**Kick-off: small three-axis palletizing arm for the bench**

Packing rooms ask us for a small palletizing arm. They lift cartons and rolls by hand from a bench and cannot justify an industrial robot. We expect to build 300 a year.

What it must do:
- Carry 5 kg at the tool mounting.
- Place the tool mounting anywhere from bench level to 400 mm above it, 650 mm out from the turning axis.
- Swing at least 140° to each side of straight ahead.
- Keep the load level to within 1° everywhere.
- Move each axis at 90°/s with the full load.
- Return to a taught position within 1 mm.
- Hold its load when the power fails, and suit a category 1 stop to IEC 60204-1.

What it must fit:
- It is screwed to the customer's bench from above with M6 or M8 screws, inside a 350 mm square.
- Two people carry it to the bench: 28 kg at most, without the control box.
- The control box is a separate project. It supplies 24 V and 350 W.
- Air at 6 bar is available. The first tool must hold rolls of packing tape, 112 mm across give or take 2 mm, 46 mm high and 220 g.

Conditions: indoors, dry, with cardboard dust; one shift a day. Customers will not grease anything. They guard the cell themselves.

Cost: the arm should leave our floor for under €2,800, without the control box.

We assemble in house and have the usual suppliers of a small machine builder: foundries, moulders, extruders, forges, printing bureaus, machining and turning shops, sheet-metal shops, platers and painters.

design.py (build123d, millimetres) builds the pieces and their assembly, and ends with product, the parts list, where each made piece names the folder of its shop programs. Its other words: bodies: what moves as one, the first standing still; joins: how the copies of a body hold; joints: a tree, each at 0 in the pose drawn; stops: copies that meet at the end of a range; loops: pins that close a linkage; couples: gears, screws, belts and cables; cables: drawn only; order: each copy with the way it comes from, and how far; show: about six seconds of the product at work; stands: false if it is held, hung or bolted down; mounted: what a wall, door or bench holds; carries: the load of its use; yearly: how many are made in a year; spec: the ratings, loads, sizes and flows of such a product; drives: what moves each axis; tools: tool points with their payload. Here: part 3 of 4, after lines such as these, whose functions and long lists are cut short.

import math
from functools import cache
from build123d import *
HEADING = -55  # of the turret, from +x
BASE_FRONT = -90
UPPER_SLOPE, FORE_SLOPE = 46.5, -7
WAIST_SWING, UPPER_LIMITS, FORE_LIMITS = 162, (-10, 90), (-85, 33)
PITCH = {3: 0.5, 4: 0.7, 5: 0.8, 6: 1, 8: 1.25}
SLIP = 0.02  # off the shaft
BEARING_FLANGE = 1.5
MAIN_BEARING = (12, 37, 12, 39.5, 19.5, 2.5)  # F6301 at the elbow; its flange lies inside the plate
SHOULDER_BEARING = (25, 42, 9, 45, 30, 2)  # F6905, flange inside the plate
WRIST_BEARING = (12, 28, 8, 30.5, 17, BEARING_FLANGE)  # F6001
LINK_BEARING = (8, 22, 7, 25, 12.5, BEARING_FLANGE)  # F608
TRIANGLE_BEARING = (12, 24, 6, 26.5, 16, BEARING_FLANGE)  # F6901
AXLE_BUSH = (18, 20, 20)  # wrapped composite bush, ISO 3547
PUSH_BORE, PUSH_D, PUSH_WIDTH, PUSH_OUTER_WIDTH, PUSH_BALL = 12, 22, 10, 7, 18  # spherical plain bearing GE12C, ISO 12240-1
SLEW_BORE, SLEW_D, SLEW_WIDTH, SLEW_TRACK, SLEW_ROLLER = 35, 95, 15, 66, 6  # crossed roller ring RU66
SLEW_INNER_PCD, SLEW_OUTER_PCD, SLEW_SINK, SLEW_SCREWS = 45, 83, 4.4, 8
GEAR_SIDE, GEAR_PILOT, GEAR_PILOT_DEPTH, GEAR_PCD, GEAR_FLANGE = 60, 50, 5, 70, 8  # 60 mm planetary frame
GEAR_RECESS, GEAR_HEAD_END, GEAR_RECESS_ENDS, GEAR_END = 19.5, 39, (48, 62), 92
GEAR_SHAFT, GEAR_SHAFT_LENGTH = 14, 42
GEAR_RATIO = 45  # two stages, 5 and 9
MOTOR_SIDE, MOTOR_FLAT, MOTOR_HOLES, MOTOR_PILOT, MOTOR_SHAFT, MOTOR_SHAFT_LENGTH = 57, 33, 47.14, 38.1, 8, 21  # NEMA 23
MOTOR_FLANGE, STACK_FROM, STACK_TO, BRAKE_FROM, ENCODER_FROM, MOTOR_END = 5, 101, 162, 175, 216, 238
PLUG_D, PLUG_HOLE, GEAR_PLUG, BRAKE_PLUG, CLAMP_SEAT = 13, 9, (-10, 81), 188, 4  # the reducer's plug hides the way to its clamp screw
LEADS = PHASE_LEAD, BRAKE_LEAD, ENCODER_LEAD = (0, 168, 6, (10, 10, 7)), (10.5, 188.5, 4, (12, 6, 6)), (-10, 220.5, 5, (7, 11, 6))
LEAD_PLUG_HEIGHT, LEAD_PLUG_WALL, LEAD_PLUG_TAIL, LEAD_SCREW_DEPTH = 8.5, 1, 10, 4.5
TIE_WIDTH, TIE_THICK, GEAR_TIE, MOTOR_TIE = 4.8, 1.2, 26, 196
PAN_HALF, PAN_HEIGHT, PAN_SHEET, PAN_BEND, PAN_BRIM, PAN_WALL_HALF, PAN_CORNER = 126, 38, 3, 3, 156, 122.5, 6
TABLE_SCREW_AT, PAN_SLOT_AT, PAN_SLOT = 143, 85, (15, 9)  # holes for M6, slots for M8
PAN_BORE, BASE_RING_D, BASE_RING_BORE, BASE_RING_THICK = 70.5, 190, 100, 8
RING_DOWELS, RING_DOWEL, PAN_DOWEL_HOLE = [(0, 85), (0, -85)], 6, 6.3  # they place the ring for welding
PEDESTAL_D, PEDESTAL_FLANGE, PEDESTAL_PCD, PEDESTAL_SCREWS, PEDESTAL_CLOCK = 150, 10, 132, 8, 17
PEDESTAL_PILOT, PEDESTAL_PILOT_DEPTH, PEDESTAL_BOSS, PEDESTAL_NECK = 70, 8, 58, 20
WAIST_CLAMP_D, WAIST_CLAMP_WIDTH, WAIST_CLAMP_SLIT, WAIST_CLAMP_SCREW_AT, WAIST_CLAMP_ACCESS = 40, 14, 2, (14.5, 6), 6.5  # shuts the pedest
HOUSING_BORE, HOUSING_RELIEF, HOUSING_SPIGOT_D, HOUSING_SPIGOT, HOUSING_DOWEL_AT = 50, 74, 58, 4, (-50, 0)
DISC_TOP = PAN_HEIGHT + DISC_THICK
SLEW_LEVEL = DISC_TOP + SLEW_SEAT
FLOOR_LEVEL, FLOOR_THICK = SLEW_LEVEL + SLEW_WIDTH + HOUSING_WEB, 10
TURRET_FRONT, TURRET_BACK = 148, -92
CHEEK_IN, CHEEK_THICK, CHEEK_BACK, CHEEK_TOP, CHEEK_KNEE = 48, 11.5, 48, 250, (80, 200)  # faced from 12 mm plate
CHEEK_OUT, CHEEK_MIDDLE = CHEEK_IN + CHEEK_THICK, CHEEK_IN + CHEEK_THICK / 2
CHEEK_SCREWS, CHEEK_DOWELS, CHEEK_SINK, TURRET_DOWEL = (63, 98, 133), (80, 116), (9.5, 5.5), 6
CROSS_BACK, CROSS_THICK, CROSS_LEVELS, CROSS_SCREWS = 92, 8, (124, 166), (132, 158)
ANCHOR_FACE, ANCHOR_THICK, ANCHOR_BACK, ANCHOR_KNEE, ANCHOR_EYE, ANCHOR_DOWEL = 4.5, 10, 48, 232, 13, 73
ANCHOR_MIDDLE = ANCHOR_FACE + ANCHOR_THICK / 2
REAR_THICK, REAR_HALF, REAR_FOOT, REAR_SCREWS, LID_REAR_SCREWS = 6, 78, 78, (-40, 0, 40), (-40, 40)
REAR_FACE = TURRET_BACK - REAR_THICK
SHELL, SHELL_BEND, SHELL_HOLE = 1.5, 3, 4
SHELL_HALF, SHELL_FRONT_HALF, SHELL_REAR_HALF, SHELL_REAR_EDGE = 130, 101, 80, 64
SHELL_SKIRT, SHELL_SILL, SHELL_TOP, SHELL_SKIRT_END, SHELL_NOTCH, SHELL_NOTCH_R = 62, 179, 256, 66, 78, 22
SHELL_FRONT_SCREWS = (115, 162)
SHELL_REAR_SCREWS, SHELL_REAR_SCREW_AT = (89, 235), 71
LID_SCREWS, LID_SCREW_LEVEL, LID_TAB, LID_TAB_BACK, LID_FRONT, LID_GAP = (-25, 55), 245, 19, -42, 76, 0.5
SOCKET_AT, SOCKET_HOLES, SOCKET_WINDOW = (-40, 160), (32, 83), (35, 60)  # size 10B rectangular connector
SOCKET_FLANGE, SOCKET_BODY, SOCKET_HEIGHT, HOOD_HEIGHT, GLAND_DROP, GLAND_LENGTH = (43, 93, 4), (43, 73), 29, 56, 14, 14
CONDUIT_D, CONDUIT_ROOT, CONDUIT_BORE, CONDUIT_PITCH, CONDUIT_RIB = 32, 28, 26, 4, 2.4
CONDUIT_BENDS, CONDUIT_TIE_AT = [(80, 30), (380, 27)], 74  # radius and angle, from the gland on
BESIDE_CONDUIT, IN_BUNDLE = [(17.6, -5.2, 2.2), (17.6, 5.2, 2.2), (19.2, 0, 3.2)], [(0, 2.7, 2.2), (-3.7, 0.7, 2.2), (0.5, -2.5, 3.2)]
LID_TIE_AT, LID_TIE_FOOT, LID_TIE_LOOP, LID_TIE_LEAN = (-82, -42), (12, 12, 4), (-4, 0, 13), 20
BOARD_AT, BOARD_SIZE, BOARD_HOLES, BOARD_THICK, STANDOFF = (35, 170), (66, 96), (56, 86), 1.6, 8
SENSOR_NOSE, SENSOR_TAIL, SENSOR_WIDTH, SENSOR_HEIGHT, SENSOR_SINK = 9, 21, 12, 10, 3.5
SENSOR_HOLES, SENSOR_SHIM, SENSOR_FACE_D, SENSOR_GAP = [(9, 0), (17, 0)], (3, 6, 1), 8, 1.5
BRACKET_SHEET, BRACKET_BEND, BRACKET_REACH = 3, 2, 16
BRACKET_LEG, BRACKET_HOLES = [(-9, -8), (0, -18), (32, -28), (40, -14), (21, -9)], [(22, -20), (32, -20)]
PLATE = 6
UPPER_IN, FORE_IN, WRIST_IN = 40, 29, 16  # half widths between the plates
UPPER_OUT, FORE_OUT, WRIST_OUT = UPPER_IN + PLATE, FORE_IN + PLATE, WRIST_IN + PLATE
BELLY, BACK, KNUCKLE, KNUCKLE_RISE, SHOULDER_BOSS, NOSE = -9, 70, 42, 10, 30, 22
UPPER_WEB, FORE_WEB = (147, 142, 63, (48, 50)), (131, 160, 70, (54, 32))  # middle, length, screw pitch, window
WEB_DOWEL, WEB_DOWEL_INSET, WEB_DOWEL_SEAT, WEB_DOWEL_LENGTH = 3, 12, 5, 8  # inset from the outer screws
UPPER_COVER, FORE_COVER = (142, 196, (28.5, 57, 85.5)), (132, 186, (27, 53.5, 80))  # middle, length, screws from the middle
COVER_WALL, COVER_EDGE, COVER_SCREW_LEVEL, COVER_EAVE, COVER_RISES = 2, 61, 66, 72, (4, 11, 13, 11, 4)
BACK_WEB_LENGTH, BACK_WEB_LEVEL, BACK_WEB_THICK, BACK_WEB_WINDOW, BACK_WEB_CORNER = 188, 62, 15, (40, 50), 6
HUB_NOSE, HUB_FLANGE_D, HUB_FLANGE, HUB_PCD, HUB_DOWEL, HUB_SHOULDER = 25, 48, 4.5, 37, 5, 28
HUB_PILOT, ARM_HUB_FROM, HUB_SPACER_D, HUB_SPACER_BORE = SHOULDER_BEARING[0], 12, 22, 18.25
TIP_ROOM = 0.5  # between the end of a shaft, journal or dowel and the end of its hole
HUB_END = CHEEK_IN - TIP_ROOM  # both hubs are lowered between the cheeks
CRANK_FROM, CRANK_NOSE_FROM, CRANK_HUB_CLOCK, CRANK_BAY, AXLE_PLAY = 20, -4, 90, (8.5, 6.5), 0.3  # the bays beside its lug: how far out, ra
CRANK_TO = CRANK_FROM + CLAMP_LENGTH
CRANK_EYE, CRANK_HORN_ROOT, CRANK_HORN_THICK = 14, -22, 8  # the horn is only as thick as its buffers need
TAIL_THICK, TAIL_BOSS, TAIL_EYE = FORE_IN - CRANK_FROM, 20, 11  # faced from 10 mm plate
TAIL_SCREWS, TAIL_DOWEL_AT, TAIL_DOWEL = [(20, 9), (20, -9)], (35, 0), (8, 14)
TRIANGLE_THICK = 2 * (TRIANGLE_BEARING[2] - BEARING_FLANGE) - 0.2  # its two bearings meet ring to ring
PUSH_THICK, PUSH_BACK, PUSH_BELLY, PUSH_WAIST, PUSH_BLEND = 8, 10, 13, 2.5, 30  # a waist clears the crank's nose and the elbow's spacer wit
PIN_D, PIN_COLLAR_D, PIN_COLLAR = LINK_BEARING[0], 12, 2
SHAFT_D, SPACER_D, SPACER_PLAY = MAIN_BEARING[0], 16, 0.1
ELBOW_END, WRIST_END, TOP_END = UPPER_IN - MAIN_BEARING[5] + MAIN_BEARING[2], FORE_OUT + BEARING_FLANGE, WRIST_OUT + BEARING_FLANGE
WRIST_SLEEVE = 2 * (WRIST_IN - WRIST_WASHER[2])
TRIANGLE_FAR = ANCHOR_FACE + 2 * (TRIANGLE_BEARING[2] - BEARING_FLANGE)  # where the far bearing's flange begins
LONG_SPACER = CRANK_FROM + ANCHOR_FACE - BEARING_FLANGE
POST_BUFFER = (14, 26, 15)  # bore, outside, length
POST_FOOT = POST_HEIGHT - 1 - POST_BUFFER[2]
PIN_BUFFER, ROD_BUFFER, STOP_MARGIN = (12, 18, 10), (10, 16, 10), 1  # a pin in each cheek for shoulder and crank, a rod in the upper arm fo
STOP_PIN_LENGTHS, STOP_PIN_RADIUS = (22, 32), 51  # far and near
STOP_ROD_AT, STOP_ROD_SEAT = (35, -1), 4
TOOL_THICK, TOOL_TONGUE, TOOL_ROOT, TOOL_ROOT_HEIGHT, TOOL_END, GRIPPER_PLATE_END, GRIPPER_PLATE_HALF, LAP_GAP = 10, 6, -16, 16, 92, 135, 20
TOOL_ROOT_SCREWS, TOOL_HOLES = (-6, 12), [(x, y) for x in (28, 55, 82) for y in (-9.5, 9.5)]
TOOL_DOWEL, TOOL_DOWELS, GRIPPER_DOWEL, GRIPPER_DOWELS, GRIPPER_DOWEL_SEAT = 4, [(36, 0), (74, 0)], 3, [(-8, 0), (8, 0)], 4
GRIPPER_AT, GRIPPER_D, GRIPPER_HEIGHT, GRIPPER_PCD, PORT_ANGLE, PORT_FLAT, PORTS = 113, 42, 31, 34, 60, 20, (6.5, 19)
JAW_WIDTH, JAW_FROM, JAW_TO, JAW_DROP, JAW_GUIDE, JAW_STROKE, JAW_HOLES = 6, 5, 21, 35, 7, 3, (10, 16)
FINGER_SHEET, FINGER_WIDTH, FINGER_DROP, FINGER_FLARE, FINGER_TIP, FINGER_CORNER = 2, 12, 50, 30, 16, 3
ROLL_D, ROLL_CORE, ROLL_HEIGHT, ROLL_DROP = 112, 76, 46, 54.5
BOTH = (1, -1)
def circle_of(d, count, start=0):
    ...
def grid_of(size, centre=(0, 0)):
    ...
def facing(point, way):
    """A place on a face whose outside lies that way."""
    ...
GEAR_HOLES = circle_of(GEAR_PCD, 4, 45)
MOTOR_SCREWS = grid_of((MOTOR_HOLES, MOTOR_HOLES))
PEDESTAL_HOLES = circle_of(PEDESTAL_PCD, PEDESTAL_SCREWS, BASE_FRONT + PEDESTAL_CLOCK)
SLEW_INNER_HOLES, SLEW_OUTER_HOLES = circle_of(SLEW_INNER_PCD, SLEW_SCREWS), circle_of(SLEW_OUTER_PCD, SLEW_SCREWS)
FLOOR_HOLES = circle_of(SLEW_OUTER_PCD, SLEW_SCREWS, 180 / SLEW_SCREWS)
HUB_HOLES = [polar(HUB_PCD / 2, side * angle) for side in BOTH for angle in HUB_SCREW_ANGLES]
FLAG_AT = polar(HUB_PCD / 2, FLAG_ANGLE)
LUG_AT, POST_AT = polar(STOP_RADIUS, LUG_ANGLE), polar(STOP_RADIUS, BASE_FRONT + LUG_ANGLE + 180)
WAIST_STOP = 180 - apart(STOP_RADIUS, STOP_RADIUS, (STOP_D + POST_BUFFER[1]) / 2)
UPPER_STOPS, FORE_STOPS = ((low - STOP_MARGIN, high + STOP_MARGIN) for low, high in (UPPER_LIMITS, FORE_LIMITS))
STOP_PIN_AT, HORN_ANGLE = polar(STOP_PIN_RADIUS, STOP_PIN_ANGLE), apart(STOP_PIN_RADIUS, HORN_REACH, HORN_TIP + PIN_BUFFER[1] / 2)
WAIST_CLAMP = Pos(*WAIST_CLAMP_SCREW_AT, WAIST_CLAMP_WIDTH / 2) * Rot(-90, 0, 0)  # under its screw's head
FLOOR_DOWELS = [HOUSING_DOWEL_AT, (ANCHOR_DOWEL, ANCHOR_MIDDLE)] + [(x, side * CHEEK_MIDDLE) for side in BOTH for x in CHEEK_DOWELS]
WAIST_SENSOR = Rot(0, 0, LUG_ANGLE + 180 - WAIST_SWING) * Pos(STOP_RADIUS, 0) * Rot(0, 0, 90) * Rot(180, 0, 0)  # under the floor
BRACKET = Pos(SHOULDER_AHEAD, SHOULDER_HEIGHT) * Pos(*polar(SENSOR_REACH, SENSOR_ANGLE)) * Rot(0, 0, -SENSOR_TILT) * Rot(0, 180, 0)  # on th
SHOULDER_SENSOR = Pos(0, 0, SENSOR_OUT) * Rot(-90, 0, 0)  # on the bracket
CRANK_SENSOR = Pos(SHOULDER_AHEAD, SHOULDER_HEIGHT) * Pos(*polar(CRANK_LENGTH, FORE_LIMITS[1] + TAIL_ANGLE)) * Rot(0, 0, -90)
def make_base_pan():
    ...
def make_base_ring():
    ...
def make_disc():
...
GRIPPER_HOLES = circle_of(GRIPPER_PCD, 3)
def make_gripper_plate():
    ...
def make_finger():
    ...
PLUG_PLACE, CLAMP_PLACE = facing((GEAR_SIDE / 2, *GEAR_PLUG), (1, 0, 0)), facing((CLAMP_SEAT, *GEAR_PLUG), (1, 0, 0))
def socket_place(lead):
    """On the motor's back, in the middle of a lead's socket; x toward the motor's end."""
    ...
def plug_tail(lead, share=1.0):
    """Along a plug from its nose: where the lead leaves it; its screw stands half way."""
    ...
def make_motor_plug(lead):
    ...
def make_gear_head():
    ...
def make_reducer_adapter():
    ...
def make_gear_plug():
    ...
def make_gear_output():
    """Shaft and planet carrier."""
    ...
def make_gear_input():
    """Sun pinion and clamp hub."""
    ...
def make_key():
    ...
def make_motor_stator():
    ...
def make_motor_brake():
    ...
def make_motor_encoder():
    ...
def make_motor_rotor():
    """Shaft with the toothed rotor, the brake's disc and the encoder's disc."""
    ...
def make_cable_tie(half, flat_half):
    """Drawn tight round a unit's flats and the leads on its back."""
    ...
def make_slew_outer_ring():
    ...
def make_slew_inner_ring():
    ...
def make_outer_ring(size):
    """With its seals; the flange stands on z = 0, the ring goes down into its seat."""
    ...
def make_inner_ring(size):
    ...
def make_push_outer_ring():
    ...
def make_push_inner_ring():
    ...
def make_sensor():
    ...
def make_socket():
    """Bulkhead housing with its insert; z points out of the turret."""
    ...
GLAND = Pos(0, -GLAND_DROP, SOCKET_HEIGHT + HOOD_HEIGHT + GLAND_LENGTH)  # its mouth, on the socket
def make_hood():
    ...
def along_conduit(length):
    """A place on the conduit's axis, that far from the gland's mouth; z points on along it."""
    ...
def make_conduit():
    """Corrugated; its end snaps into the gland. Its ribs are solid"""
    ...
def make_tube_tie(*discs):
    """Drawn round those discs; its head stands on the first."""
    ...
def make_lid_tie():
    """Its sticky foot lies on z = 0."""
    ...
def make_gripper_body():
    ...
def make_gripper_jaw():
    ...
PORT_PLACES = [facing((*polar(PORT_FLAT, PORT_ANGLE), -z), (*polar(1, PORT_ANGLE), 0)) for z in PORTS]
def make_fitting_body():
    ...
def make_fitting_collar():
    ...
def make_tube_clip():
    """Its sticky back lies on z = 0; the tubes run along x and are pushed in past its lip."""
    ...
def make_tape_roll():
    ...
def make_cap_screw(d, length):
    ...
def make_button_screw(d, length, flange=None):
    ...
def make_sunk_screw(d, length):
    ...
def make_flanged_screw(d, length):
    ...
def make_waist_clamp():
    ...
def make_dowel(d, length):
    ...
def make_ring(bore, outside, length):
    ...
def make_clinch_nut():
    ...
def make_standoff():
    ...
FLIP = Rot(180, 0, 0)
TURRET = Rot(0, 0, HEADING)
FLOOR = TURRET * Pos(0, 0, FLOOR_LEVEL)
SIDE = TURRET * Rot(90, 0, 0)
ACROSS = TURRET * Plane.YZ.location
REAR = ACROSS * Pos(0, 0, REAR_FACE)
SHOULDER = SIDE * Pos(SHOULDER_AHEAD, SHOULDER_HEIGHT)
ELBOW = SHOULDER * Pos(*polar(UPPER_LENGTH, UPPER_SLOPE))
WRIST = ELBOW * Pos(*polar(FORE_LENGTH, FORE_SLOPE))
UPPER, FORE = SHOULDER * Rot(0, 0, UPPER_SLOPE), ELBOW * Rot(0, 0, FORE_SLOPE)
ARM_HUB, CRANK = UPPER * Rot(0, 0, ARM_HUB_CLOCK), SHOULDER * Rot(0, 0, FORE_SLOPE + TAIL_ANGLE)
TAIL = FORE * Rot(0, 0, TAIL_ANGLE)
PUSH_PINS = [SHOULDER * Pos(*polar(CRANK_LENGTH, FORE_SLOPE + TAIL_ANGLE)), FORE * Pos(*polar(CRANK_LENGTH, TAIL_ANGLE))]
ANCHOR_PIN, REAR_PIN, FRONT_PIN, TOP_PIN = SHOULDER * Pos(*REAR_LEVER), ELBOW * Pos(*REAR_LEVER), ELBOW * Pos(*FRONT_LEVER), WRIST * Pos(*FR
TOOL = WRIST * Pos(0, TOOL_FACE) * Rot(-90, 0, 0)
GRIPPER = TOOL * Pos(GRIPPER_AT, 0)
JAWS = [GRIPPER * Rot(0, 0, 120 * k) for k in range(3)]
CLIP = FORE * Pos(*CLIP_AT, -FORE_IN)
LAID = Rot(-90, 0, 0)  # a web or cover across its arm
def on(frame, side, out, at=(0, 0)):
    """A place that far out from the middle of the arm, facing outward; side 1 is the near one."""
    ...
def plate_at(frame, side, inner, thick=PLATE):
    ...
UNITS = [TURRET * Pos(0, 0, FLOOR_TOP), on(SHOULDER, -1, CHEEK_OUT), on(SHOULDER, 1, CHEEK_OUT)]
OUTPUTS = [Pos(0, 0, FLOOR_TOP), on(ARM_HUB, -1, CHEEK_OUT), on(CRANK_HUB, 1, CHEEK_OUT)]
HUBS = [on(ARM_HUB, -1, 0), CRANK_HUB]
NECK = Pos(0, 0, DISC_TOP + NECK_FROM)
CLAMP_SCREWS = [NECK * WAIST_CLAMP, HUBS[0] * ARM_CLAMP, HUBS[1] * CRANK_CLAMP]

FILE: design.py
STOP_PINS = [on(SHOULDER, side, CHEEK_OUT - length, STOP_PIN_AT) for side, length in zip((-1, 1), STOP_PIN_LENGTHS)]  # at their tips
# Link pins in the order anchor, triangle rear, triangle front: the place on the plate, and that plate's thickness.
PINS = [(p * Pos(0, 0, -ANCHOR_FACE), thick) for p, thick in ((ANCHOR_PIN, ANCHOR_THICK), (REAR_PIN, TRIANGLE_THICK), (FRONT_PIN, TRIANGLE_THICK))]
PUSH_BEARINGS = [p * Pos(0, 0, CRANK_FROM - PUSH_WIDTH / 2) for p in PUSH_PINS]
ARMS = (UPPER, UPPER_IN, UPPER_WEB), (FORE, FORE_IN, FORE_WEB)
LINK_FACE = PIN_COLLAR + LINK_BEARING[2] - BEARING_FLANGE
LINK_BEARINGS = [p * Pos(0, 0, LINK_FACE) for p, _ in PINS] + [on(TOP_PIN, side, WRIST_OUT) for side in BOTH]
MAIN_BEARINGS, WRIST_BEARINGS = [on(ELBOW, side, UPPER_IN) * FLIP for side in BOTH], [on(WRIST, side, FORE_OUT) for side in BOTH]
TRIANGLE_BEARINGS = [ELBOW * Pos(0, 0, -ANCHOR_FACE), on(ELBOW, -1, TRIANGLE_FAR)]
BRACKET_PLACE = SIDE * Pos(0, 0, -ANCHOR_FACE - ANCHOR_THICK) * BRACKET
SENSORS = [FLOOR * WAIST_SENSOR, BRACKET_PLACE * SHOULDER_SENSOR, SIDE * Pos(0, 0, SENSOR_SHIM[2] - ANCHOR_FACE) * CRANK_SENSOR]
SOCKET = REAR * Pos(*SOCKET_AT) * Rot(0, 180, 0)
CONDUIT = SOCKET * GLAND
CONDUIT_TIE, LID_TIE = CONDUIT * along_conduit(CONDUIT_TIE_AT), TURRET * Pos(*LID_TIE_AT, SHELL_TOP)
BOARD = REAR * Pos(*BOARD_AT, REAR_THICK + STANDOFF)
LID_NUTS = [TURRET * facing((x, side * (SHELL_HALF - SHELL), LID_SCREW_LEVEL), (0, -side, 0)) for side in (-1, 1) for x in LID_SCREWS]
SHELL_SCREWS = [TURRET * facing(point, way) for side in (-1, 1) for point, way in
                [((TURRET_FRONT + SHELL, side * CHEEK_MIDDLE, z), (1, 0, 0)) for z in SHELL_FRONT_SCREWS]
                + [((REAR_FACE - SHELL, side * SHELL_REAR_SCREW_AT, z), (-1, 0, 0)) for z in SHELL_REAR_SCREWS]]

if __name__ == "__main__":
    assembly = Compound(children=[
        Location() * make_base_pan(),  # Base pan-1
        Pos(0, 0, PAN_HEIGHT - PAN_SHEET - BASE_RING_THICK) * make_base_ring(),  # Base ring-1
        *[Pos(*p, PAN_HEIGHT - PAN_SHEET - BASE_RING_THICK) * make_dowel(RING_DOWEL, 10) for p in RING_DOWELS],  # Ring dowel
        *[Pos(*p, PAN_SHEET) * make_cap_screw(6, PAN_SHEET) for p in circle_of(2 * TABLE_SCREW_AT, 4)],  # Table screw
        Pos(0, 0, PAN_HEIGHT) * make_disc(),  # Disc-1
        Pos(0, 0, DISC_TOP) * make_pedestal(),  # Pedestal-1
        *[Pos(*p, DISC_TOP + PEDESTAL_FLANGE) * make_cap_screw(5, 25) for p in PEDESTAL_HOLES],  # Pedestal screw
        NECK * make_waist_clamp(),  # Waist clamp-1
        CLAMP_SCREWS[0] * make_cap_screw(6, 16),  # Waist clamp screw-1
        Pos(*POST_AT, DISC_TOP) * make_stop_post(),  # Stop post-1
        Pos(*POST_AT, PAN_HEIGHT - PAN_SHEET - BASE_RING_THICK) * FLIP * make_cap_screw(8, 25),  # Post screw-1
        Pos(*POST_AT, DISC_TOP + POST_FOOT) * make_sleeve(*POST_BUFFER),  # Post buffer-1
        Pos(0, 0, SLEW_LEVEL) * make_slew_inner_ring(),  # Slewing inner ring-1
        *[Pos(*p, DISC_TOP - PEDESTAL_PILOT_DEPTH) * FLIP * make_cap_screw(4, 30) for p in SLEW_INNER_HOLES],  # Inner ring screw
        TURRET * Pos(0, 0, SLEW_LEVEL) * make_slew_outer_ring(),  # Slewing outer ring-1
        *[TURRET * Pos(*p, SLEW_LEVEL + SLEW_SINK) * FLIP * make_cap_screw(4, 20) for p in SLEW_OUTER_HOLES],  # Outer ring screw
        TURRET * Pos(0, 0, SLEW_LEVEL) * make_bearing_housing(),  # Bearing housing-1

        FLOOR * make_turret_floor(),  # Turret floor-1
        *[FLOOR * Pos(*p, FLOOR_THICK) * make_cap_screw(5, 20) for p in FLOOR_HOLES],  # Floor screw
        *[FLOOR * Pos(*p, -6 if p == HOUSING_DOWEL_AT else 0) * make_dowel(TURRET_DOWEL, 16) for p in FLOOR_DOWELS],  # Floor dowel
        FLOOR * Pos(*LUG_AT) * make_stop_lug(),  # Stop lug-1
        FLOOR * Pos(*LUG_AT, FLOOR_THICK) * make_flanged_screw(8, 16),  # Lug screw-1
        *[plate_at(SIDE, side, CHEEK_IN, CHEEK_THICK) * make_cheek() for side in BOTH],  # Cheek
        *[FLOOR * Pos(x, -side * CHEEK_MIDDLE, CHEEK_SINK[1]) * FLIP * make_cap_screw(5, 16) for side in BOTH for x in CHEEK_SCREWS],  # Cheek screw
        STOP_PINS[0] * make_dowel(PIN_BUFFER[0], STOP_PIN_LENGTHS[0]),  # Stop pin-1
        STOP_PINS[1] * make_dowel(PIN_BUFFER[0], STOP_PIN_LENGTHS[1]),  # Long stop pin-1
        *[p * make_sleeve(PIN_BUFFER[0] + 2 * SLIP, *PIN_BUFFER[1:]) for p in STOP_PINS],  # Pin buffer
        ACROSS * Pos(0, 0, CROSS_BACK) * make_cross_plate(),  # Cross plate-1
        *[on(SIDE, side, CHEEK_OUT, (CROSS_BACK + CROSS_THICK / 2, y)) * make_cap_screw(4, 20) for side in BOTH for y in CROSS_SCREWS],  # Cross plate screw
        plate_at(SIDE, -1, ANCHOR_FACE, ANCHOR_THICK) * make_anchor_plate(),  # Anchor plate-1
        *[ACROSS * Pos(ANCHOR_MIDDLE, y, CROSS_BACK + CROSS_THICK) * make_sunk_screw(4, 20) for y in CROSS_SCREWS],  # Anchor screw
        REAR * make_rear_plate(),  # Rear plate-1
        *[REAR * Pos(x, FLOOR_LEVEL + FLOOR_THICK / 2) * FLIP * make_cap_screw(5, 16) for x in REAR_SCREWS],  # Rear plate screw
        TURRET * make_near_turret_cover(),  # Near turret cover-1
        TURRET * make_far_turret_cover(),  # Far turret cover-1
        *[p * make_button_screw(3, 8) for p in SHELL_SCREWS],  # Turret cover screw
        TURRET * make_turret_lid(),  # Turret lid-1
        *[p * make_clinch_nut() for p in LID_NUTS],  # Lid nut
        *[p * Pos(0, 0, -2 * SHELL) * FLIP * make_button_screw(3, 6) for p in LID_NUTS],  # Lid side screw
        *[TURRET * Pos(REAR_FACE + REAR_THICK / 2, y, SHELL_TOP) * make_button_screw(3, 8) for y in LID_REAR_SCREWS],  # Lid top screw

        *[p * make_gear_head() for p in UNITS],  # Reducer head
        *[p * make_reducer_adapter() for p in UNITS],  # Reducer adapter
        *[p * make_gear_input() for p in UNITS],  # Reducer input
        *[p * CLAMP_PLACE * make_cap_screw(4, 12) for p in UNITS],  # Clamp screw

        *[p * PLUG_PLACE * make_gear_plug() for p in UNITS],  # Reducer plug
        *[p * make_gear_output() for p in OUTPUTS],  # Reducer output
        *[p * make_key() for p in OUTPUTS],  # Drive key
        *[p * Pos(*q, GEAR_FLANGE) * make_cap_screw(5, 16) for p in UNITS for q in GEAR_HOLES],  # Reducer screw
        *[p * make_motor_stator() for p in UNITS],  # Motor stator
        *[p * make_motor_rotor() for p in UNITS],  # Motor rotor
        *[p * make_motor_brake() for p in UNITS],  # Motor brake
        *[p * make_motor_encoder() for p in UNITS],  # Motor encoder
        *[p * Pos(*q, GEAR_END + MOTOR_FLANGE) * make_cap_screw(4, 12) for p in UNITS for q in MOTOR_SCREWS],  # Motor screw
        *[p * socket_place(PHASE_LEAD) * make_motor_plug(PHASE_LEAD) for p in UNITS],  # Motor plug
        *[p * socket_place(BRAKE_LEAD) * make_motor_plug(BRAKE_LEAD) for p in UNITS],  # Brake plug
        *[p * socket_place(ENCODER_LEAD) * make_motor_plug(ENCODER_LEAD) for p in UNITS],  # Encoder plug
        *[p * socket_place(lead) * Pos(plug_tail(lead, 0.5), 0, LEAD_PLUG_HEIGHT) * make_button_screw(3, 12) for p in UNITS for lead in LEADS],  # Plug screw
        UNITS[0] * Pos(0, 0, MOTOR_TIE) * make_cable_tie(MOTOR_SIDE / 2, MOTOR_FLAT / 2),  # Motor tie-1
        *[p * Pos(0, 0, GEAR_TIE) * make_cable_tie(GEAR_SIDE / 2, GEAR_RECESS) for p in UNITS[1:]],  # Reducer tie

        SOCKET * make_socket(),  # Connector socket-1
        SOCKET * make_hood(),  # Connector hood-1
        CONDUIT * make_conduit(),  # Conduit-1
        CONDUIT_TIE * make_tube_tie((0, 0, CONDUIT_D / 2), *[BESIDE_CONDUIT[k] for k in (0, 2, 1)]),  # Conduit tie-1
        LID_TIE * make_lid_tie(),  # Lid tie-1
        *[SOCKET * Pos(*p, SOCKET_FLANGE[2]) * make_cap_screw(4, 10) for p in grid_of(SOCKET_HOLES)],  # Socket screw
        BOARD * make_distribution_board(),  # Distribution board-1
        *[BOARD * Pos(*p, -STANDOFF) * make_standoff() for p in grid_of(BOARD_HOLES)],  # Standoff
        *[BOARD * Pos(*p, BOARD_THICK) * make_button_screw(3, 6) for p in grid_of(BOARD_HOLES)],  # Board screw
        *[p * make_sensor() for p in SENSORS],  # Home sensor
        *[p * Pos(*q, SENSOR_HEIGHT - SENSOR_SINK) * make_cap_screw(3, 10) for p in SENSORS[:2] for q in SENSOR_HOLES],  # Sensor screw
        *[SENSORS[2] * Pos(*q, SENSOR_HEIGHT - SENSOR_SINK) * make_cap_screw(3, 16) for q in SENSOR_HOLES],  # Long sensor screw
        *[SENSORS[2] * Pos(*q, -SENSOR_SHIM[2]) * make_ring(SENSOR_SHIM[0] + SPACER_PLAY, *SENSOR_SHIM[1:]) for q in SENSOR_HOLES],  # Sensor spacer
        BRACKET_PLACE * make_sensor_bracket(),  # Sensor bracket-1
        *[BRACKET_PLACE * Pos(*p, BRACKET_SHEET) * make_button_screw(3, 8) for p in BRACKET_HOLES],  # Bracket screw

        HUBS[0] * make_arm_hub(),  # Arm hub-1
        HUBS[0] * Pos(*FLAG_AT, UPPER_IN - HUB_FLANGE) * make_flag_pin(),  # Flag pin-1
        ARM_HUB * Pos(0, 0, -ARM_HUB_FROM) * make_hub_spacer(),  # Hub spacer-1
        CRANK * make_crank(),  # Crank-1
        CRANK * Pos(0, 0, CRANK_NOSE_FROM) * make_sleeve(*AXLE_BUSH),  # Hub bush-1
        *[HUBS[0] * Pos(*p, UPPER_OUT) * make_sunk_screw(4, 10) for p in HUB_HOLES],  # Hub screw
        *[p * make_cap_screw(6, 25) for p in CLAMP_SCREWS[1:]],  # Hub clamp screw
        *[hub * Pos(0, 0, HUB_END) * make_hub_sleeve() for hub in HUBS],  # Hub sleeve
        UPPER * Pos(*STOP_ROD_AT) * make_stop_rod(),  # Stop rod-1
        UPPER * Pos(*STOP_ROD_AT, CRANK_TO - (CRANK_HORN_THICK + ROD_BUFFER[2]) / 2) * make_sleeve(*ROD_BUFFER),  # Rod buffer-1
        on(UPPER, 1, UPPER_IN) * FLIP * make_outer_ring(SHOULDER_BEARING),  # Shoulder bearing outer ring-1
        on(UPPER, 1, UPPER_IN) * FLIP * make_inner_ring(SHOULDER_BEARING),  # Shoulder bearing inner ring-1

        plate_at(UPPER, 1, UPPER_IN) * make_near_upper_plate(),  # Near upper plate-1
        plate_at(UPPER, -1, UPPER_IN) * make_far_upper_plate(),  # Far upper plate-1
        UPPER * Pos(UPPER_WEB[0], BELLY) * LAID * make_upper_web(),  # Upper web-1
        UPPER * Pos(UPPER_COVER[0], BACK_WEB_LEVEL) * LAID * make_back_web(),  # Back web-1
        UPPER * Pos(UPPER_COVER[0], 0) * LAID * make_upper_cover(),  # Upper cover-1
        plate_at(FORE, 1, FORE_IN) * make_forearm_plate(),  # Forearm plate-1
        plate_at(FORE, -1, FORE_IN) * make_far_forearm_plate(),  # Far forearm plate-1
        FORE * Pos(FORE_WEB[0], BELLY) * LAID * make_forearm_web(),  # Forearm web-1
        FORE * Pos(FORE_COVER[0], 0) * LAID * make_forearm_cover(),  # Forearm cover-1
        CLIP * make_tube_clip(),  # Tube clip-1
        *[on(frame, side, half + PLATE, p) * make_button_screw(3, 12) for frame, half, web in ARMS for side in BOTH for p in web_screws(web)],  # Web screw
        *[on(frame, side, half - WEB_DOWEL_SEAT, p) * make_dowel(WEB_DOWEL, WEB_DOWEL_LENGTH) for frame, half, web in ARMS for side in BOTH for p in web_dowels(web)],  # Web dowel
        *[on(UPPER, side, UPPER_IN - WEB_DOWEL_SEAT, p) * make_dowel(WEB_DOWEL, WEB_DOWEL_LENGTH) for side in BOTH for p in BACK_WEB_DOWELS],  # Web dowel
        *[on(UPPER, side, UPPER_OUT, p) * make_button_screw(3, 16) for side in BOTH for p in BACK_WEB_SCREWS],  # Back web screw
        *[on(UPPER, side, UPPER_OUT + COVER_WALL, p) * make_button_screw(3, 16) for side in BOTH for p in UPPER_COVER_SCREWS],  # Back web screw
        *[on(FORE, side, FORE_OUT + COVER_WALL, p) * make_button_screw(3, 8) for side in BOTH for p in cover_screws(FORE_COVER)],  # Arm cover screw

        *[p * make_outer_ring(MAIN_BEARING) for p in MAIN_BEARINGS],  # Main bearing outer ring
        *[p * make_inner_ring(MAIN_BEARING) for p in MAIN_BEARINGS],  # Main bearing inner ring
        *[p * make_outer_ring(WRIST_BEARING) for p in WRIST_BEARINGS],  # Wrist bearing outer ring
        *[p * make_inner_ring(WRIST_BEARING) for p in WRIST_BEARINGS],  # Wrist bearing inner ring
        *[on(frame, side, end) * make_flanged_screw(8, 12) for frame, end in ((ELBOW, ELBOW_END), (WRIST, WRIST_END)) for side in BOTH],  # Shaft screw
        ELBOW * make_elbow_shaft(),  # Elbow shaft-1
        WRIST * make_wrist_shaft(),  # Wrist shaft-1
        *[on(ELBOW, side, FORE_OUT) * make_elbow_spacer() for side in BOTH],  # Elbow spacer
        *[on(WRIST, side, WRIST_OUT) * make_wrist_spacer() for side in BOTH],  # Wrist spacer
        ELBOW * Pos(0, 0, CRANK_FROM - LONG_SPACER) * make_long_spacer(),  # Long spacer-1
        WRIST * Pos(0, 0, -WRIST_SLEEVE / 2) * make_wrist_sleeve(),  # Wrist sleeve-1
        *[on(WRIST, side, WRIST_SLEEVE / 2) * make_wrist_washer() for side in BOTH],  # Wrist washer
        ELBOW * Pos(0, 0, -FORE_IN) * make_triangle_spacer(),  # Triangle spacer-1
        plate_at(ELBOW, -1, ANCHOR_FACE, TRIANGLE_THICK) * make_triangle(),  # Triangle-1
        *[p * make_outer_ring(TRIANGLE_BEARING) for p in TRIANGLE_BEARINGS],  # Triangle bearing outer ring
        *[p * make_inner_ring(TRIANGLE_BEARING) for p in TRIANGLE_BEARINGS],  # Triangle bearing inner ring
        ANCHOR_PIN * Rot(0, 0, UPPER_SLOPE) * Pos(0, 0, -PLATE / 2) * make_long_link(),  # Long link-1
        FRONT_PIN * Rot(0, 0, FORE_SLOPE) * Pos(0, 0, -PLATE / 2) * make_front_link(),  # Front link-1
        *[p * make_link_pin() for p, _ in PINS],  # Link pin
        *[p * make_outer_ring(LINK_BEARING) for p in LINK_BEARINGS],  # Link bearing outer ring
        *[p * make_inner_ring(LINK_BEARING) for p in LINK_BEARINGS],  # Link bearing inner ring
        *[p * Pos(0, 0, BEARING_FLANGE) * make_flanged_screw(5, 6) for p in LINK_BEARINGS[:3]],  # Short pin screw
        *[p * Pos(0, 0, -thick) * FLIP * make_flanged_screw(5, 10) for p, thick in PINS],  # Long pin screw
        *[p * Pos(0, 0, BEARING_FLANGE) * make_flanged_screw(5, 10) for p in LINK_BEARINGS[3:]],  # Long pin screw
        PUSH_BEARINGS[0] * Rot(0, 0, UPPER_SLOPE) * Pos(0, 0, -PUSH_THICK / 2) * make_push_link(),  # Push link-1
        *[p * make_push_outer_ring() for p in PUSH_BEARINGS],  # Push bearing outer ring
        *[p * make_push_inner_ring() for p in PUSH_BEARINGS],  # Push bearing inner ring
        *[p * Pos(0, 0, -PUSH_WIDTH / 2) * make_push_pin() for p in PUSH_BEARINGS],  # Push pin
        *[p * Pos(0, 0, CRANK_FROM + TAIL_THICK) * make_flanged_screw(8, 12) for p in PUSH_PINS],  # Push pin screw
        TAIL * Pos(0, 0, CRANK_FROM) * make_tail_lever(),  # Tail lever-1
        TAIL * Pos(*TAIL_DOWEL_AT, FORE_OUT - TIP_ROOM - TAIL_DOWEL[1]) * make_dowel(*TAIL_DOWEL),  # Tail dowel-1
        *[TAIL * Pos(*p, FORE_OUT) * make_sunk_screw(5, 14) for p in TAIL_SCREWS],  # Tail screw
        TOP_PIN * make_top_shaft(),  # Top shaft-1
        *[on(TOP_PIN, side, PLATE / 2) * make_top_spacer() for side in BOTH],  # Top spacer

        plate_at(WRIST, 1, WRIST_IN) * make_near_wrist_plate(),  # Near wrist plate-1
        plate_at(WRIST, -1, WRIST_IN) * make_far_wrist_plate(),  # Far wrist plate-1
        TOOL * make_tool_plate(),  # Tool plate-1
        *[on(WRIST, side, WRIST_OUT, (x, TOOL_ROOT_LEVEL)) * make_sunk_screw(4, 16) for side in BOTH for x in TOOL_ROOT_SCREWS],  # Wrist screw
        TOOL * make_gripper_plate(),  # Gripper plate-1
        *[TOOL * Pos(*p, TOOL_THICK) * make_cap_screw(4, 10) for p in TOOL_HOLES],  # Tool screw
        *[TOOL * Pos(*p) * make_dowel(TOOL_DOWEL, TOOL_THICK) for p in TOOL_DOWELS],  # Tool dowel
        GRIPPER * make_gripper_body(),  # Gripper body-1
        *[GRIPPER * Pos(*p, TOOL_THICK) * make_button_screw(3, 16) for p in GRIPPER_HOLES],  # Gripper screw
        *[GRIPPER * Pos(*p, -GRIPPER_DOWEL_SEAT) * make_dowel(GRIPPER_DOWEL, 12) for p in GRIPPER_DOWELS],  # Gripper dowel
        *[p * make_gripper_jaw() for p in JAWS],  # Gripper jaw
        *[p * Pos(0, 0, -JAW_DROP) * make_finger() for p in JAWS],  # Finger
        *[p * Pos(x, 0, -JAW_DROP - FINGER_SHEET) * FLIP * make_button_screw(3, 6) for p in JAWS for x in JAW_HOLES],  # Finger screw
        *[GRIPPER * p * make_fitting_body() for p in PORT_PLACES],  # Fitting body
        *[GRIPPER * p * make_fitting_collar() for p in PORT_PLACES],  # Fitting collar
        GRIPPER * Pos(0, 0, -ROLL_DROP) * make_tape_roll(),  # Tape roll-1
    ])


# ================================================================ Product
def made(name, material, finish):
    return {name: {"folder": name.lower().replace(" ", "_"), "material": material, "finish": finish}}


def bought(name, sold_as, finish="stainless steel", **more):
    return {name: {"bought": sold_as, "finish": finish, **more}}


def thread(male, d, start, end):
    return {"male": male, "d": d, "pitch": PITCH[d], "from": list(start), "to": list(end)}


def of(name, *numbers):
    return [f"{name}-{n}" for n in numbers]


def run(name, first, last):
    return of(name, *range(first, last + 1))


def spot(place, *at):
    return [round(v, 3) for v in (place * Pos(*at or (0, 0, 0))).position]


def plug_threads(*leads):
    return [thread(False, 3, *[spot(socket_place(lead), plug_tail(lead, 0.5), 0, z) for z in (0, -LEAD_SCREW_DEPTH)]) for lead in leads]


def way(place, *along):
    return [round(v, 6) for v in ((place * Pos(*along)).position - place.position).normalized()]


NEAR, FAR, AHEAD, BEHIND, ABOVE, BELOW = way(SIDE, 0, 0, 1), way(SIDE, 0, 0, -1), way(SIDE, 1, 0, 0), way(SIDE, -1, 0, 0), [0, 0, 1], [0, 0, -1]
ALLOY, SHEET_ALLOY, STAINLESS, STEEL, TOUGH_STEEL = "aluminium 6061-T6", "aluminium 5052-H32", "stainless steel 303", "steel C45", "alloy steel 42CrMo4"
BLACK, WHITE = "#181b1b anodised", "white paint"
MOTOR = "closed-loop stepper motor NEMA 23, 57 mm, 2.2 N m, 5 A, with 2 N m, 24 V 4 W spring brake and 1000-line encoder with index"
REDUCER = f"helical planetary reducer 60 mm, {GEAR_RATIO}:1, 3 arcmin, keyed shaft {GEAR_SHAFT}, NEMA 23 input"
SLEW = "bolted crossed roller bearing 35 x 95 x 15, static 22.3 kN"
CONNECTOR = "rectangular connector size 10B, 42 poles 10 A, keyed, with latched hood and conduit gland"
AIR_GRIPPER = "three-jaw pneumatic gripper, cylinder bore 25, stroke 6 on the diameter, 6 bar"
FITTING = "brass push-in air fitting M5 for 4 mm tube, blue collar, 10 bar"

pieces = {}
for name in ("Turret floor", "Cheek", "Cross plate", "Anchor plate", "Rear plate", "Near upper plate", "Far upper plate", "Upper web", "Back web", "Forearm plate",
             "Far forearm plate", "Forearm web", "Long link", "Push link", "Front link", "Triangle", "Near wrist plate", "Far wrist plate"):
    pieces |= made(name, ALLOY, BLACK)
for name in ("Disc", "Tool plate", "Gripper plate"):
    pieces |= made(name, ALLOY, "aluminium")
for name in ("Hub spacer", "Wrist shaft", "Top shaft", "Elbow spacer", "Wrist spacer", "Long spacer", "Triangle spacer", "Top spacer", "Wrist sleeve", "Wrist washer", "Hub sleeve"):
    pieces |= made(name, STAINLESS, "stainless steel")
for name in ("Arm hub", "Crank", "Elbow shaft", "Link pin", "Flag pin", "Push pin"):
    pieces |= made(name, TOUGH_STEEL, "blackened steel")
for name in ("Near turret cover", "Far turret cover", "Turret lid"):
    pieces |= made(name, SHEET_ALLOY, WHITE)
for name, material, finish in (("Base pan", "mild steel S235", "#232426 paint"), ("Base ring", "mild steel S235", "#232426 paint"), ("Pedestal", STEEL, "nickel"),
                               ("Bearing housing", STEEL, "nickel"), ("Stop post", STEEL, "blackened steel"), ("Stop lug", STEEL, "blackened steel"),
                               ("Stop rod", STEEL, "blackened steel"), ("Tail lever", STEEL, "blackened steel"), ("Sensor bracket", "steel DC01", "zinc steel"),
                               ("Finger", "stainless steel 304", "stainless steel"), ("Upper cover", "PA12", "white plastic"), ("Forearm cover", "PA12", "white plastic"),
                               ("Distribution board", "FR4", "green plastic")):
    pieces |= made(name, material, finish)
# Every screw goes in with medium-strength threadlocker.
for name, standard in {
        "Pedestal screw": "ISO4762 M5x25", "Ring dowel": "ISO2338 6x10", "Plug screw": "ISO7380 M3x12", "Inner ring screw": "ISO4762 M4x30", "Outer ring screw": "ISO4762 M4x20",
        "Floor screw": "ISO4762 M5x20", "Floor dowel": "ISO2338 6x16", "Cheek screw": "ISO4762 M5x16", "Cross plate screw": "ISO4762 M4x20", "Anchor screw": "ISO10642 M4x20",
        "Rear plate screw": "ISO4762 M5x16", "Turret cover screw": "ISO7380 M3x8", "Lid nut": "CLINCH M3", "Lid side screw": "ISO7380 M3x6", "Lid top screw": "ISO7380 M3x8",
        "Reducer screw": "ISO4762 M5x16", "Motor screw": "ISO4762 M4x12", "Clamp screw": "ISO4762 M4x12", "Socket screw": "ISO4762 M4x10", "Board screw": "ISO7380 M3x6", "Sensor screw": "ISO4762 M3x10",
        "Long sensor screw": "ISO4762 M3x16", "Bracket screw": "ISO7380 M3x8", "Tail dowel": "ISO2338 8x14", "Tail screw": "ISO10642 M5x14", "Hub screw": "ISO10642 M4x10",
        "Web dowel": "ISO2338 3x8", "Arm cover screw": "ISO7380 M3x8", "Tool screw": "ISO4762 M4x10", "Tool dowel": "ISO2338 4x10",
        "Gripper screw": "ISO7380 M3x16", "Gripper dowel": "ISO2338 3x12", "Finger screw": "ISO7380 M3x6"}.items():
    pieces |= bought(name, standard)
for name, code, size, grams in (("Main", "F6301", MAIN_BEARING, 65), ("Shoulder", "F6905", SHOULDER_BEARING, 45), ("Wrist", "F6001", WRIST_BEARING, 24), ("Link", "F608", LINK_BEARING, 13),
                                ("Triangle", "F6901", TRIANGLE_BEARING, 12)):
    for ring, share in (("outer", 0.6), ("inner", 0.4)):
        pieces |= bought(f"{name} bearing {ring} ring", "{}-2RS flanged ball bearing {} x {} x {}".format(code, *size), "ground steel", material="bearing steel", grams=round(grams * share))
for ring, grams in (("outer", 9), ("inner", 8)):
    pieces |= bought(f"Push bearing {ring} ring", "GE12C spherical plain bearing 12 x 22 x 10, PTFE-lined, static 28 kN", "ground steel", material="bearing steel", grams=grams)
# The shaft screws take 12 N m and the M5 pin screws 4 N m: their class's full torque would yield the stainless shafts and spacers.
for name, d, length in (("Short pin screw", 5, 6), ("Long pin screw", 5, 10), ("Shaft screw", 8, 12), ("Push pin screw", 8, 12), ("Lug screw", 8, 16)):
    pieces |= bought(name, f"flanged button head screw ISO 7380-2 M{d}x{length}, class 10.9", "zinc steel", material="steel", threads=[thread(True, d, (0, 0, 0), (0, 0, -length))])
for name, size in (("Post buffer", POST_BUFFER), ("Pin buffer", PIN_BUFFER), ("Rod buffer", ROD_BUFFER)):
    pieces |= bought(name, "polyurethane buffer bush {} x {} x {}, 90 Shore A".format(*size), "black rubber", material="TPU")
for name, length in zip(("Stop pin", "Long stop pin"), STOP_PIN_LENGTHS):
    pieces |= bought(name, f"hardened dowel pin {PIN_BUFFER[0]} m6 x {length}, steel, ISO 8734", "ground steel", material="steel")
for name, kind, grams in (("Motor plug", "4 poles 6 A", 5), ("Brake plug", "2 poles 2 A", 3), ("Encoder plug", "7 poles, shielded", 4)):
    pieces |= bought(name, f"keyed right-angle plug, screw-locked, moulded on its lead, {kind}", "black plastic", material="PBT", grams=grams)
pieces |= (
    bought("Wrist screw", "ISO10642 M4x16", "blackened steel")
    | bought("Table screw", "socket cap screw M6, stainless, length to suit the table", material="stainless steel",
             threads=[thread(True, 6, (0, 0, 0), (0, 0, -PAN_SHEET))])  # drawn down to the table's top
    | bought("Web screw", "ISO7380 M3x12", "zinc steel")  # class 10.9, 1.6 N m, as are the back web's; the four through the cover take 0.4 N m
    | bought("Back web screw", "ISO7380 M3x16", "zinc steel")
    | bought("Post screw", "ISO4762 M8x25", "blackened steel")
    | bought("Hub clamp screw", "ISO4762 M6x25", "blackened steel")  # class 12.9, as is the waist's
    | bought("Waist clamp screw", "ISO4762 M6x16", "blackened steel")
    | bought("Waist clamp", "one-piece slit clamp collar 20 x 40 x 14, steel", "blackened steel", material="steel",
             threads=[thread(False, 6, *[spot(WAIST_CLAMP, 0, 0, -WAIST_CLAMP_SCREW_AT[1] - depth) for depth in (WAIST_CLAMP_SLIT / 2, 13)])])
    | bought("Slewing outer ring", SLEW, "ground steel", material="bearing steel", grams=371)
    | bought("Slewing inner ring", SLEW, "ground steel", material="bearing steel", grams=249, threads=[thread(False, 4, (*p, 0), (*p, SLEW_WIDTH)) for p in SLEW_INNER_HOLES])
    | bought("Reducer head", REDUCER, "#e6dcc8 paint", material="steel", grams=440)
    | bought("Reducer adapter", REDUCER, "#2b2b2b paint", material="aluminium", grams=300, threads=[thread(False, 4, (*p, GEAR_END), (*p, GEAR_END - 10)) for p in MOTOR_SCREWS])
    | bought("Reducer output", REDUCER, "steel", material="steel", grams=380)
    | bought("Reducer input", REDUCER, "steel", material="steel", grams=110, threads=[thread(False, 4, (-0.5, *GEAR_PLUG), (-10, *GEAR_PLUG))])
    | bought("Reducer plug", "blanking plug for a 9 mm hole", "#3a3a38 plastic", material="LDPE", grams=0.5)
    | bought("Drive key", "parallel key DIN6885 A 5 x 5 x 28, steel C45", "steel", material="steel", grams=5)
    | bought("Motor stator", MOTOR, "#302e24 paint", material="steel", grams=780, threads=plug_threads(PHASE_LEAD))
    | bought("Motor rotor", MOTOR, "steel", material="steel", grams=380)
    | bought("Motor brake", MOTOR, "#1c1c19 paint", material="steel", grams=380, threads=plug_threads(BRAKE_LEAD, ENCODER_LEAD))
    | bought("Motor encoder", MOTOR, "#1c1c19 paint", material="aluminium", grams=70)
    | bought("Motor tie", "cable tie 4.8 x 250, nylon, 220 N", "white plastic", material="PA6", grams=1.5, flexible=True)
    | bought("Reducer tie", "cable tie 4.8 x 300, nylon, 220 N", "white plastic", material="PA6", grams=1.7, flexible=True)
    | bought("Conduit tie", "cable tie 4.8 x 160, nylon, 220 N", "white plastic", material="PA6", grams=1, flexible=True)
    | bought("Lid tie", "cable tie 4.8 wide on a self-adhesive foot, nylon", "white plastic", material="PA6", grams=1)
    | bought("Conduit", f"corrugated nylon conduit {CONDUIT_D}, bore {CONDUIT_BORE}", "black plastic", material="PA6", grams=30, flexible=True)
    | bought("Connector socket", CONNECTOR, "#1c1c1c paint", material="aluminium", grams=170)
    | bought("Connector hood", CONNECTOR, "#1c1c1c paint", material="aluminium", grams=210)
    | bought("Home sensor", "flat inductive proximity sensor 30 x 12 x 10, shielded for flush mounting, range 3 mm, NPN, 24 V 10 mA", "#c0281e plastic", material="PBT", grams=15)
    | bought("Sensor spacer", "shim ring {} x {} x {}, steel, DIN 988".format(*SENSOR_SHIM), "steel", material="steel")
    | bought("Standoff", "brass board pillar M3 x 8 with a 6 mm stud", "brass", material="brass",
             threads=[thread(True, 3, (0, 0, 0), (0, 0, -6)), thread(False, 3, (0, 0, STANDOFF), (0, 0, STANDOFF - 6))])
    | bought("Hub bush", "wrapped composite bush {} x {} x {}, PTFE-lined, static 250 MPa".format(*AXLE_BUSH), "zinc steel", material="steel", grams=9)
    | bought("Gripper body", AIR_GRIPPER, "#ececec paint", material="aluminium", grams=120,
             threads=[thread(False, 3, (*p, 0), (*p, -7)) for p in GRIPPER_HOLES] + [thread(False, 5, spot(p), spot(p, 0, 0, -6)) for p in PORT_PLACES])
    | bought("Gripper jaw", AIR_GRIPPER, "steel", material="steel", grams=7, threads=[thread(False, 3, (x, 0, -JAW_DROP), (x, 0, 6 - JAW_DROP)) for x in JAW_HOLES])
    | bought("Fitting body", FITTING, "brass", material="brass", grams=7.6, threads=[thread(True, 5, (0, 0, 0), (0, 0, -4))])
    | bought("Fitting collar", FITTING, "#2a2fb0 plastic", material="pom", grams=0.2)
    | bought("Tube clip", "self-adhesive nylon cable clip, 14 x 6 inside", "black plastic", material="PA6", grams=1)
    | bought("Tape roll", "roll of packing tape 112 x 46", "#f7d800 plastic", material="PP", grams=220, prop=True)
)

bodies = {
    "base": ["Base pan-1"],
    "turret": ["Slewing outer ring-1", "Bearing housing-1", "Turret floor-1", "Stop lug-1", "Lug screw-1", "Cross plate-1", "Anchor plate-1", "Rear plate-1", "Near turret cover-1",
               "Far turret cover-1", "Turret lid-1", "Motor tie-1", "Connector socket-1", "Connector hood-1", "Conduit-1", "Conduit tie-1", "Lid tie-1", "Distribution board-1",
               "Sensor bracket-1", "Link pin-1", "Link bearing inner ring-1", "Short pin screw-1", "Long pin screw-1", "Stop pin-1", "Long stop pin-1"]
    + [copy for name, count in {
        "Outer ring screw": 8, "Floor screw": 8, "Floor dowel": 6, "Cheek": 2, "Cheek screw": 6, "Pin buffer": 2, "Cross plate screw": 4, "Anchor screw": 2, "Rear plate screw": 3,
        "Turret cover screw": 8, "Lid nut": 4, "Lid side screw": 4, "Lid top screw": 2, "Reducer head": 3, "Reducer adapter": 3, "Reducer plug": 3, "Reducer screw": 12, "Motor stator": 3,
        "Motor brake": 3, "Motor encoder": 3, "Motor screw": 12, "Motor plug": 3, "Brake plug": 3, "Encoder plug": 3, "Plug screw": 9, "Reducer tie": 2, "Socket screw": 4, "Standoff": 4,
        "Board screw": 4, "Home sensor": 3, "Sensor screw": 4, "Long sensor screw": 2, "Sensor spacer": 2, "Bracket screw": 2}.items() for copy in run(name, 1, count)],
    **{f"{axis} rotor": of("Motor rotor", k) + of("Reducer input", k) + of("Clamp screw", k) for k, axis in enumerate(("waist", "shoulder", "crank"), 1)},
    "upper arm": ["Near upper plate-1", "Far upper plate-1", "Upper web-1", "Back web-1", "Upper cover-1", "Arm hub-1", "Hub spacer-1", "Flag pin-1", "Hub clamp screw-1", "Hub sleeve-1", "Reducer output-2",
                  "Drive key-2", "Shoulder bearing outer ring-1", "Stop rod-1", "Rod buffer-1", *run("Hub screw", 1, 6), *run("Web screw", 1, 6), *run("Web dowel", 1, 4),
                  *run("Web dowel", 9, 12), *run("Back web screw", 1, 12), *of("Main bearing outer ring", 1, 2)],
    "crank": ["Crank-1", "Hub bush-1", "Hub clamp screw-2", "Hub sleeve-2", "Reducer output-3", "Drive key-3", "Shoulder bearing inner ring-1",
              "Push pin-1", "Push pin screw-1", "Push bearing inner ring-1"],
    "push link": ["Push link-1", *of("Push bearing outer ring", 1, 2)],
    "forearm": ["Forearm plate-1", "Far forearm plate-1", "Forearm web-1", "Forearm cover-1", "Tube clip-1", "Elbow shaft-1", "Long spacer-1", "Triangle spacer-1", "Tail lever-1", "Tail dowel-1",
                *of("Tail screw", 1, 2), "Push pin-2", "Push pin screw-2", "Push bearing inner ring-2", *run("Web screw", 7, 12), *run("Web dowel", 5, 8), *run("Arm cover screw", 1, 12),
                *of("Elbow spacer", 1, 2), *of("Shaft screw", 1, 2), *of("Main bearing inner ring", 1, 2), *of("Wrist bearing outer ring", 1, 2), *of("Triangle bearing inner ring", 1, 2)],
    "rear link": ["Long link-1", *of("Link bearing outer ring", 1, 2)],
    "triangle": ["Triangle-1", *of("Triangle bearing outer ring", 1, 2), *of("Link pin", 2, 3), *of("Link bearing inner ring", 2, 3), *of("Short pin screw", 2, 3), *of("Long pin screw", 2, 3)],
    "front link": ["Front link-1", "Link bearing outer ring-3", "Top shaft-1", *of("Top spacer", 1, 2), *of("Link bearing inner ring", 4, 5), *of("Long pin screw", 4, 5)],
    "wrist": ["Near wrist plate-1", "Far wrist plate-1", "Tool plate-1", "Gripper plate-1", "Gripper body-1", "Wrist shaft-1", "Wrist sleeve-1", *of("Wrist washer", 1, 2),
              *of("Wrist spacer", 1, 2), *of("Shaft screw", 3, 4), *of("Wrist bearing inner ring", 1, 2), *of("Link bearing outer ring", 4, 5), *run("Wrist screw", 1, 4),
              *run("Tool screw", 1, 6), *of("Tool dowel", 1, 2), *run("Gripper screw", 1, 3), *of("Gripper dowel", 1, 2), *of("Fitting body", 1, 2), *of("Fitting collar", 1, 2)],
    **{f"jaw {k}": [f"Gripper jaw-{k}", f"Finger-{k}", *of("Finger screw", 2 * k - 1, 2 * k)] for k in (1, 2, 3)},
    "work": ["Tape roll-1"],
}


def hinge(name, carrier, moves, place, limits=None, drawn=0):
    joint = {"name": name, "type": "hinge", "on": carrier, "moves": moves, "at": spot(place), "axis": way(place, 0, 0, 1)}
    return joint | ({"range": [limit - drawn for limit in limits]} if limits else {})


AXES = ("waist", "shoulder", "crank")

# Shoulder and crank limit each other too: the controller keeps the forearm within FOLD_LIMITS, and a degree beyond them the crank meets the stop rod's buffer,
# while the push link is still clear of the crank's nose and the elbow's spacer.
joints = [
    hinge("waist", "base", "turret", TURRET * Pos(0, 0, SLEW_LEVEL + SLEW_WIDTH / 2), (-WAIST_SWING, WAIST_SWING), HEADING - BASE_FRONT),
    hinge("shoulder", "turret", "upper arm", SHOULDER, UPPER_LIMITS, UPPER_SLOPE),
    hinge("crank", "turret", "crank", SHOULDER, FORE_LIMITS, FORE_SLOPE),
    hinge("elbow", "upper arm", "forearm", ELBOW),
    hinge("crank pin", "crank", "push link", PUSH_BEARINGS[0]),
    hinge("anchor pin", "turret", "rear link", ANCHOR_PIN),
    hinge("triangle pivot", "forearm", "triangle", ELBOW * Pos(0, 0, -(ANCHOR_FACE + TRIANGLE_FAR) / 2)),
    hinge("front pin", "triangle", "front link", FRONT_PIN),
    hinge("wrist", "forearm", "wrist", WRIST),
    *[hinge(f"{axis} rotor", "turret", f"{axis} rotor", unit * Pos(0, 0, STACK_FROM)) for axis, unit in zip(AXES, UNITS)],
    *[{"name": f"jaw {k}", "type": "slide", "on": "wrist", "moves": f"jaw {k}", "at": spot(jaw, JAW_TO / 2, 0, -GRIPPER_HEIGHT), "axis": way(jaw, 1, 0, 0), "range": [-JAW_STROKE / 2, JAW_STROKE / 2],
       "after": {"work": ROLL_HEIGHT}} for k, jaw in enumerate(JAWS, 1)],
    {"name": "work", "type": "slide", "on": "wrist", "moves": "work", "at": spot(GRIPPER, 0, 0, -ROLL_DROP), "axis": BELOW, "range": [0, ROLL_HEIGHT], "comes_out": True,
     "holds_by": ["Finger-1", "Tape roll-1"]},
]
loops = [{"between": pair, "at": spot(place), "axis": NEAR} for pair, place in
         ((["push link", "forearm"], PUSH_BEARINGS[1]), (["rear link", "triangle"], REAR_PIN), (["front link", "wrist"], TOP_PIN))]
stops = [{"joint": joint, "at": round(at - drawn, 1), "between": between} for joint, ends, drawn, between in (
    ("waist", (-WAIST_STOP, WAIST_STOP), HEADING - BASE_FRONT, ["Stop lug-1", "Post buffer-1"]), ("shoulder", UPPER_STOPS, UPPER_SLOPE, ["Far upper plate-1", "Pin buffer-1"]),
    ("crank", FORE_STOPS, FORE_SLOPE, ["Crank-1", "Pin buffer-2"])) for at in ends]
couples = [{"follows": f"{axis} rotor", "drive": axis, "ratio": sense * GEAR_RATIO, "between": [f"Reducer input-{k}", f"Reducer output-{k}"], "unit": True}
           for k, (axis, sense) in enumerate(zip(AXES, (-1, -1, 1)), 1)]
# The motor gives 2.2 N m at rest and, like others of its size, about 1.2 N m at 300 rpm; the reducer passes 94% of it.
# Its torque falls as it speeds up: a joint has the rated one to 40 degrees a second, and 22 N m at 90, where the back EMF nears the 24 V of the rail.
drives = [{"joint": axis, "by": [f"Motor stator-{k}", f"Motor rotor-{k}"], "rated": round(1.2 * GEAR_RATIO * 0.94, 1), "peak": round(2.2 * GEAR_RATIO * 0.94, 1), "speed": 90, "brake": True}
          for k, axis in enumerate(AXES, 1)]
drives += [{"joint": f"jaw {k}", "by": ["Gripper body-1", f"Gripper jaw-{k}"], "rated": 42, "peak": 50, "speed": 40} for k in (1, 2, 3)]  # one piston moves all three

joins = [
    ["Base ring-1", "Base pan-1", "weld"],  # stitched fillet welds round the ring
    *[[f"Ring dowel-{k}", "Base ring-1", "press"] for k in (1, 2)],
    *[[f"Floor dowel-{k}", "Turret floor-1", "press"] for k in range(1, 7)],
    *[[dowel, f"{web} web-1", "press"] for web, first in (("Upper", 1), ("Forearm", 5), ("Back", 9)) for dowel in run("Web dowel", first, first + 3)],
    *[[f"{name} dowel-{k}", f"{name} plate-1", "press"] for name in ("Tool", "Gripper") for k in (1, 2)],
    ["Stop pin-1", "Cheek-2", "press"], ["Long stop pin-1", "Cheek-1", "press"],
    *[[buffer, pin, "glue"] for buffer, pin in (("Post buffer-1", "Stop post-1"), ("Pin buffer-1", "Stop pin-1"), ("Pin buffer-2", "Long stop pin-1"), ("Rod buffer-1", "Stop rod-1"))],
    ["Waist clamp-1", "Pedestal-1", "clamp"],
    *[[hub, f"Reducer output-{k}", "clamp"] for k, hub in enumerate(("Pedestal-1", "Arm hub-1", "Crank-1"), 1)],
    *[[f"Lid nut-{k}", "Turret lid-1", "press"] for k in range(1, 5)],  # clinched into the sheet
    *[[f"Drive key-{k}", f"Reducer output-{k}", "press"] for k in (1, 2, 3)],
    *[[f"Reducer input-{k}", f"Motor rotor-{k}", "clamp"] for k in (1, 2, 3)],
    *[[f"Reducer plug-{k}", f"Reducer adapter-{k}", "press"] for k in (1, 2, 3)],
    ["Motor tie-1", "Motor brake-1", "tie"], ["Reducer tie-1", "Reducer head-2", "tie"], ["Reducer tie-2", "Reducer head-3", "tie"], ["Conduit tie-1", "Conduit-1", "tie"],
    ["Conduit-1", "Connector hood-1", "snap"],
    ["Stop rod-1", "Far upper plate-1", "glue"],  # anaerobic retaining compound
    ["Tube clip-1", "Far forearm plate-1", "glue"], ["Lid tie-1", "Turret lid-1", "glue"],
    ["Flag pin-1", "Arm hub-1", "press"], ["Tail dowel-1", "Tail lever-1", "press"], ["Hub bush-1", "Crank-1", "press"],
    ["Shoulder bearing outer ring-1", "Near upper plate-1", "press"],
    *[[f"Main bearing outer ring-{k}", plate, "press"] for k, plate in enumerate(("Near upper plate-1", "Far upper plate-1"), 1)],
    *[[f"Wrist bearing outer ring-{k}", plate, "press"] for k, plate in enumerate(("Forearm plate-1", "Far forearm plate-1"), 1)],
    *[[f"Triangle bearing outer ring-{k}", "Triangle-1", "press"] for k in (1, 2)],
    *[[f"Link bearing outer ring-{k}", holder, "press"] for k, holder in
      enumerate(("Long link-1", "Long link-1", "Front link-1", "Near wrist plate-1", "Far wrist plate-1"), 1)],
    *[[f"Push bearing outer ring-{k}", "Push link-1", "press"] for k in (1, 2)],
]


# ---- Order of assembly
def put(copies, side=None, travel=120):
    return {"put": [copies] if isinstance(copies, str) else copies} | ({"from": side, "travel": travel} if side else {})


def group(name, *steps):
    return {"group": name, "steps": list(steps)}


def rings(name, k):
    return [f"{name} outer ring-{k}", f"{name} inner ring-{k}"]


def drive_steps(k, *sleeve):
    """Motor and sealed reducer are joined and tried on the bench, and go in as one. The four screws come sideways into the reducer's corner recesses and take a ball-end key (6 N m);
    they are tightened after the shaft's clamp."""
    unit, four = UNITS[k - 1], (4 * k - 3, 4 * k)
    out = way(unit, 0, 0, 1)
    return [group(f"drive {k}", put([f"Reducer {part}-{k}" for part in ("head", "adapter", "input", "output")]),
                  put([f"Motor {part}-{k}" for part in ("stator", "rotor", "brake", "encoder")], out, 200), put(run("Motor screw", *four), out, 200),
                  put(f"Clamp screw-{k}", AHEAD, 45), put(f"Reducer plug-{k}", AHEAD, 12),
                  *[put(copy, way(unit, 0, 0, -1), 60) for copy in sleeve], put(f"Drive key-{k}", way(OUTPUTS[k - 1], 1, 0, 0), 30)),
            put(f"@drive {k}", out, 300), *([put(f"Hub clamp screw-{k - 1}", way(CLAMP_SCREWS[k - 1], 0, 0, 1), 60)] if sleeve else []),
            *[{"put": run("Reducer screw", first, first + 1), "path": [[17 * v for v in out], [15 * v for v in way(unit, 0, side, 0)]]} for first, side in ((four[0], 1), (four[0] + 2, -1))],
            put([f"{name} plug-{k}" for name in ("Motor", "Brake", "Encoder")], BEHIND, 20), put(run("Plug screw", 3 * k - 2, 3 * k), BEHIND, 20)]


def web_group(name, first):
    return group(name.lower(), put(f"{name}-1"), put(run("Web dowel", first, first + 1), NEAR, 20), put(run("Web dowel", first + 2, first + 3), FAR, 20))


order = [
    group("base ring", put("Base ring-1"), put(of("Ring dowel", 1, 2), ABOVE)),
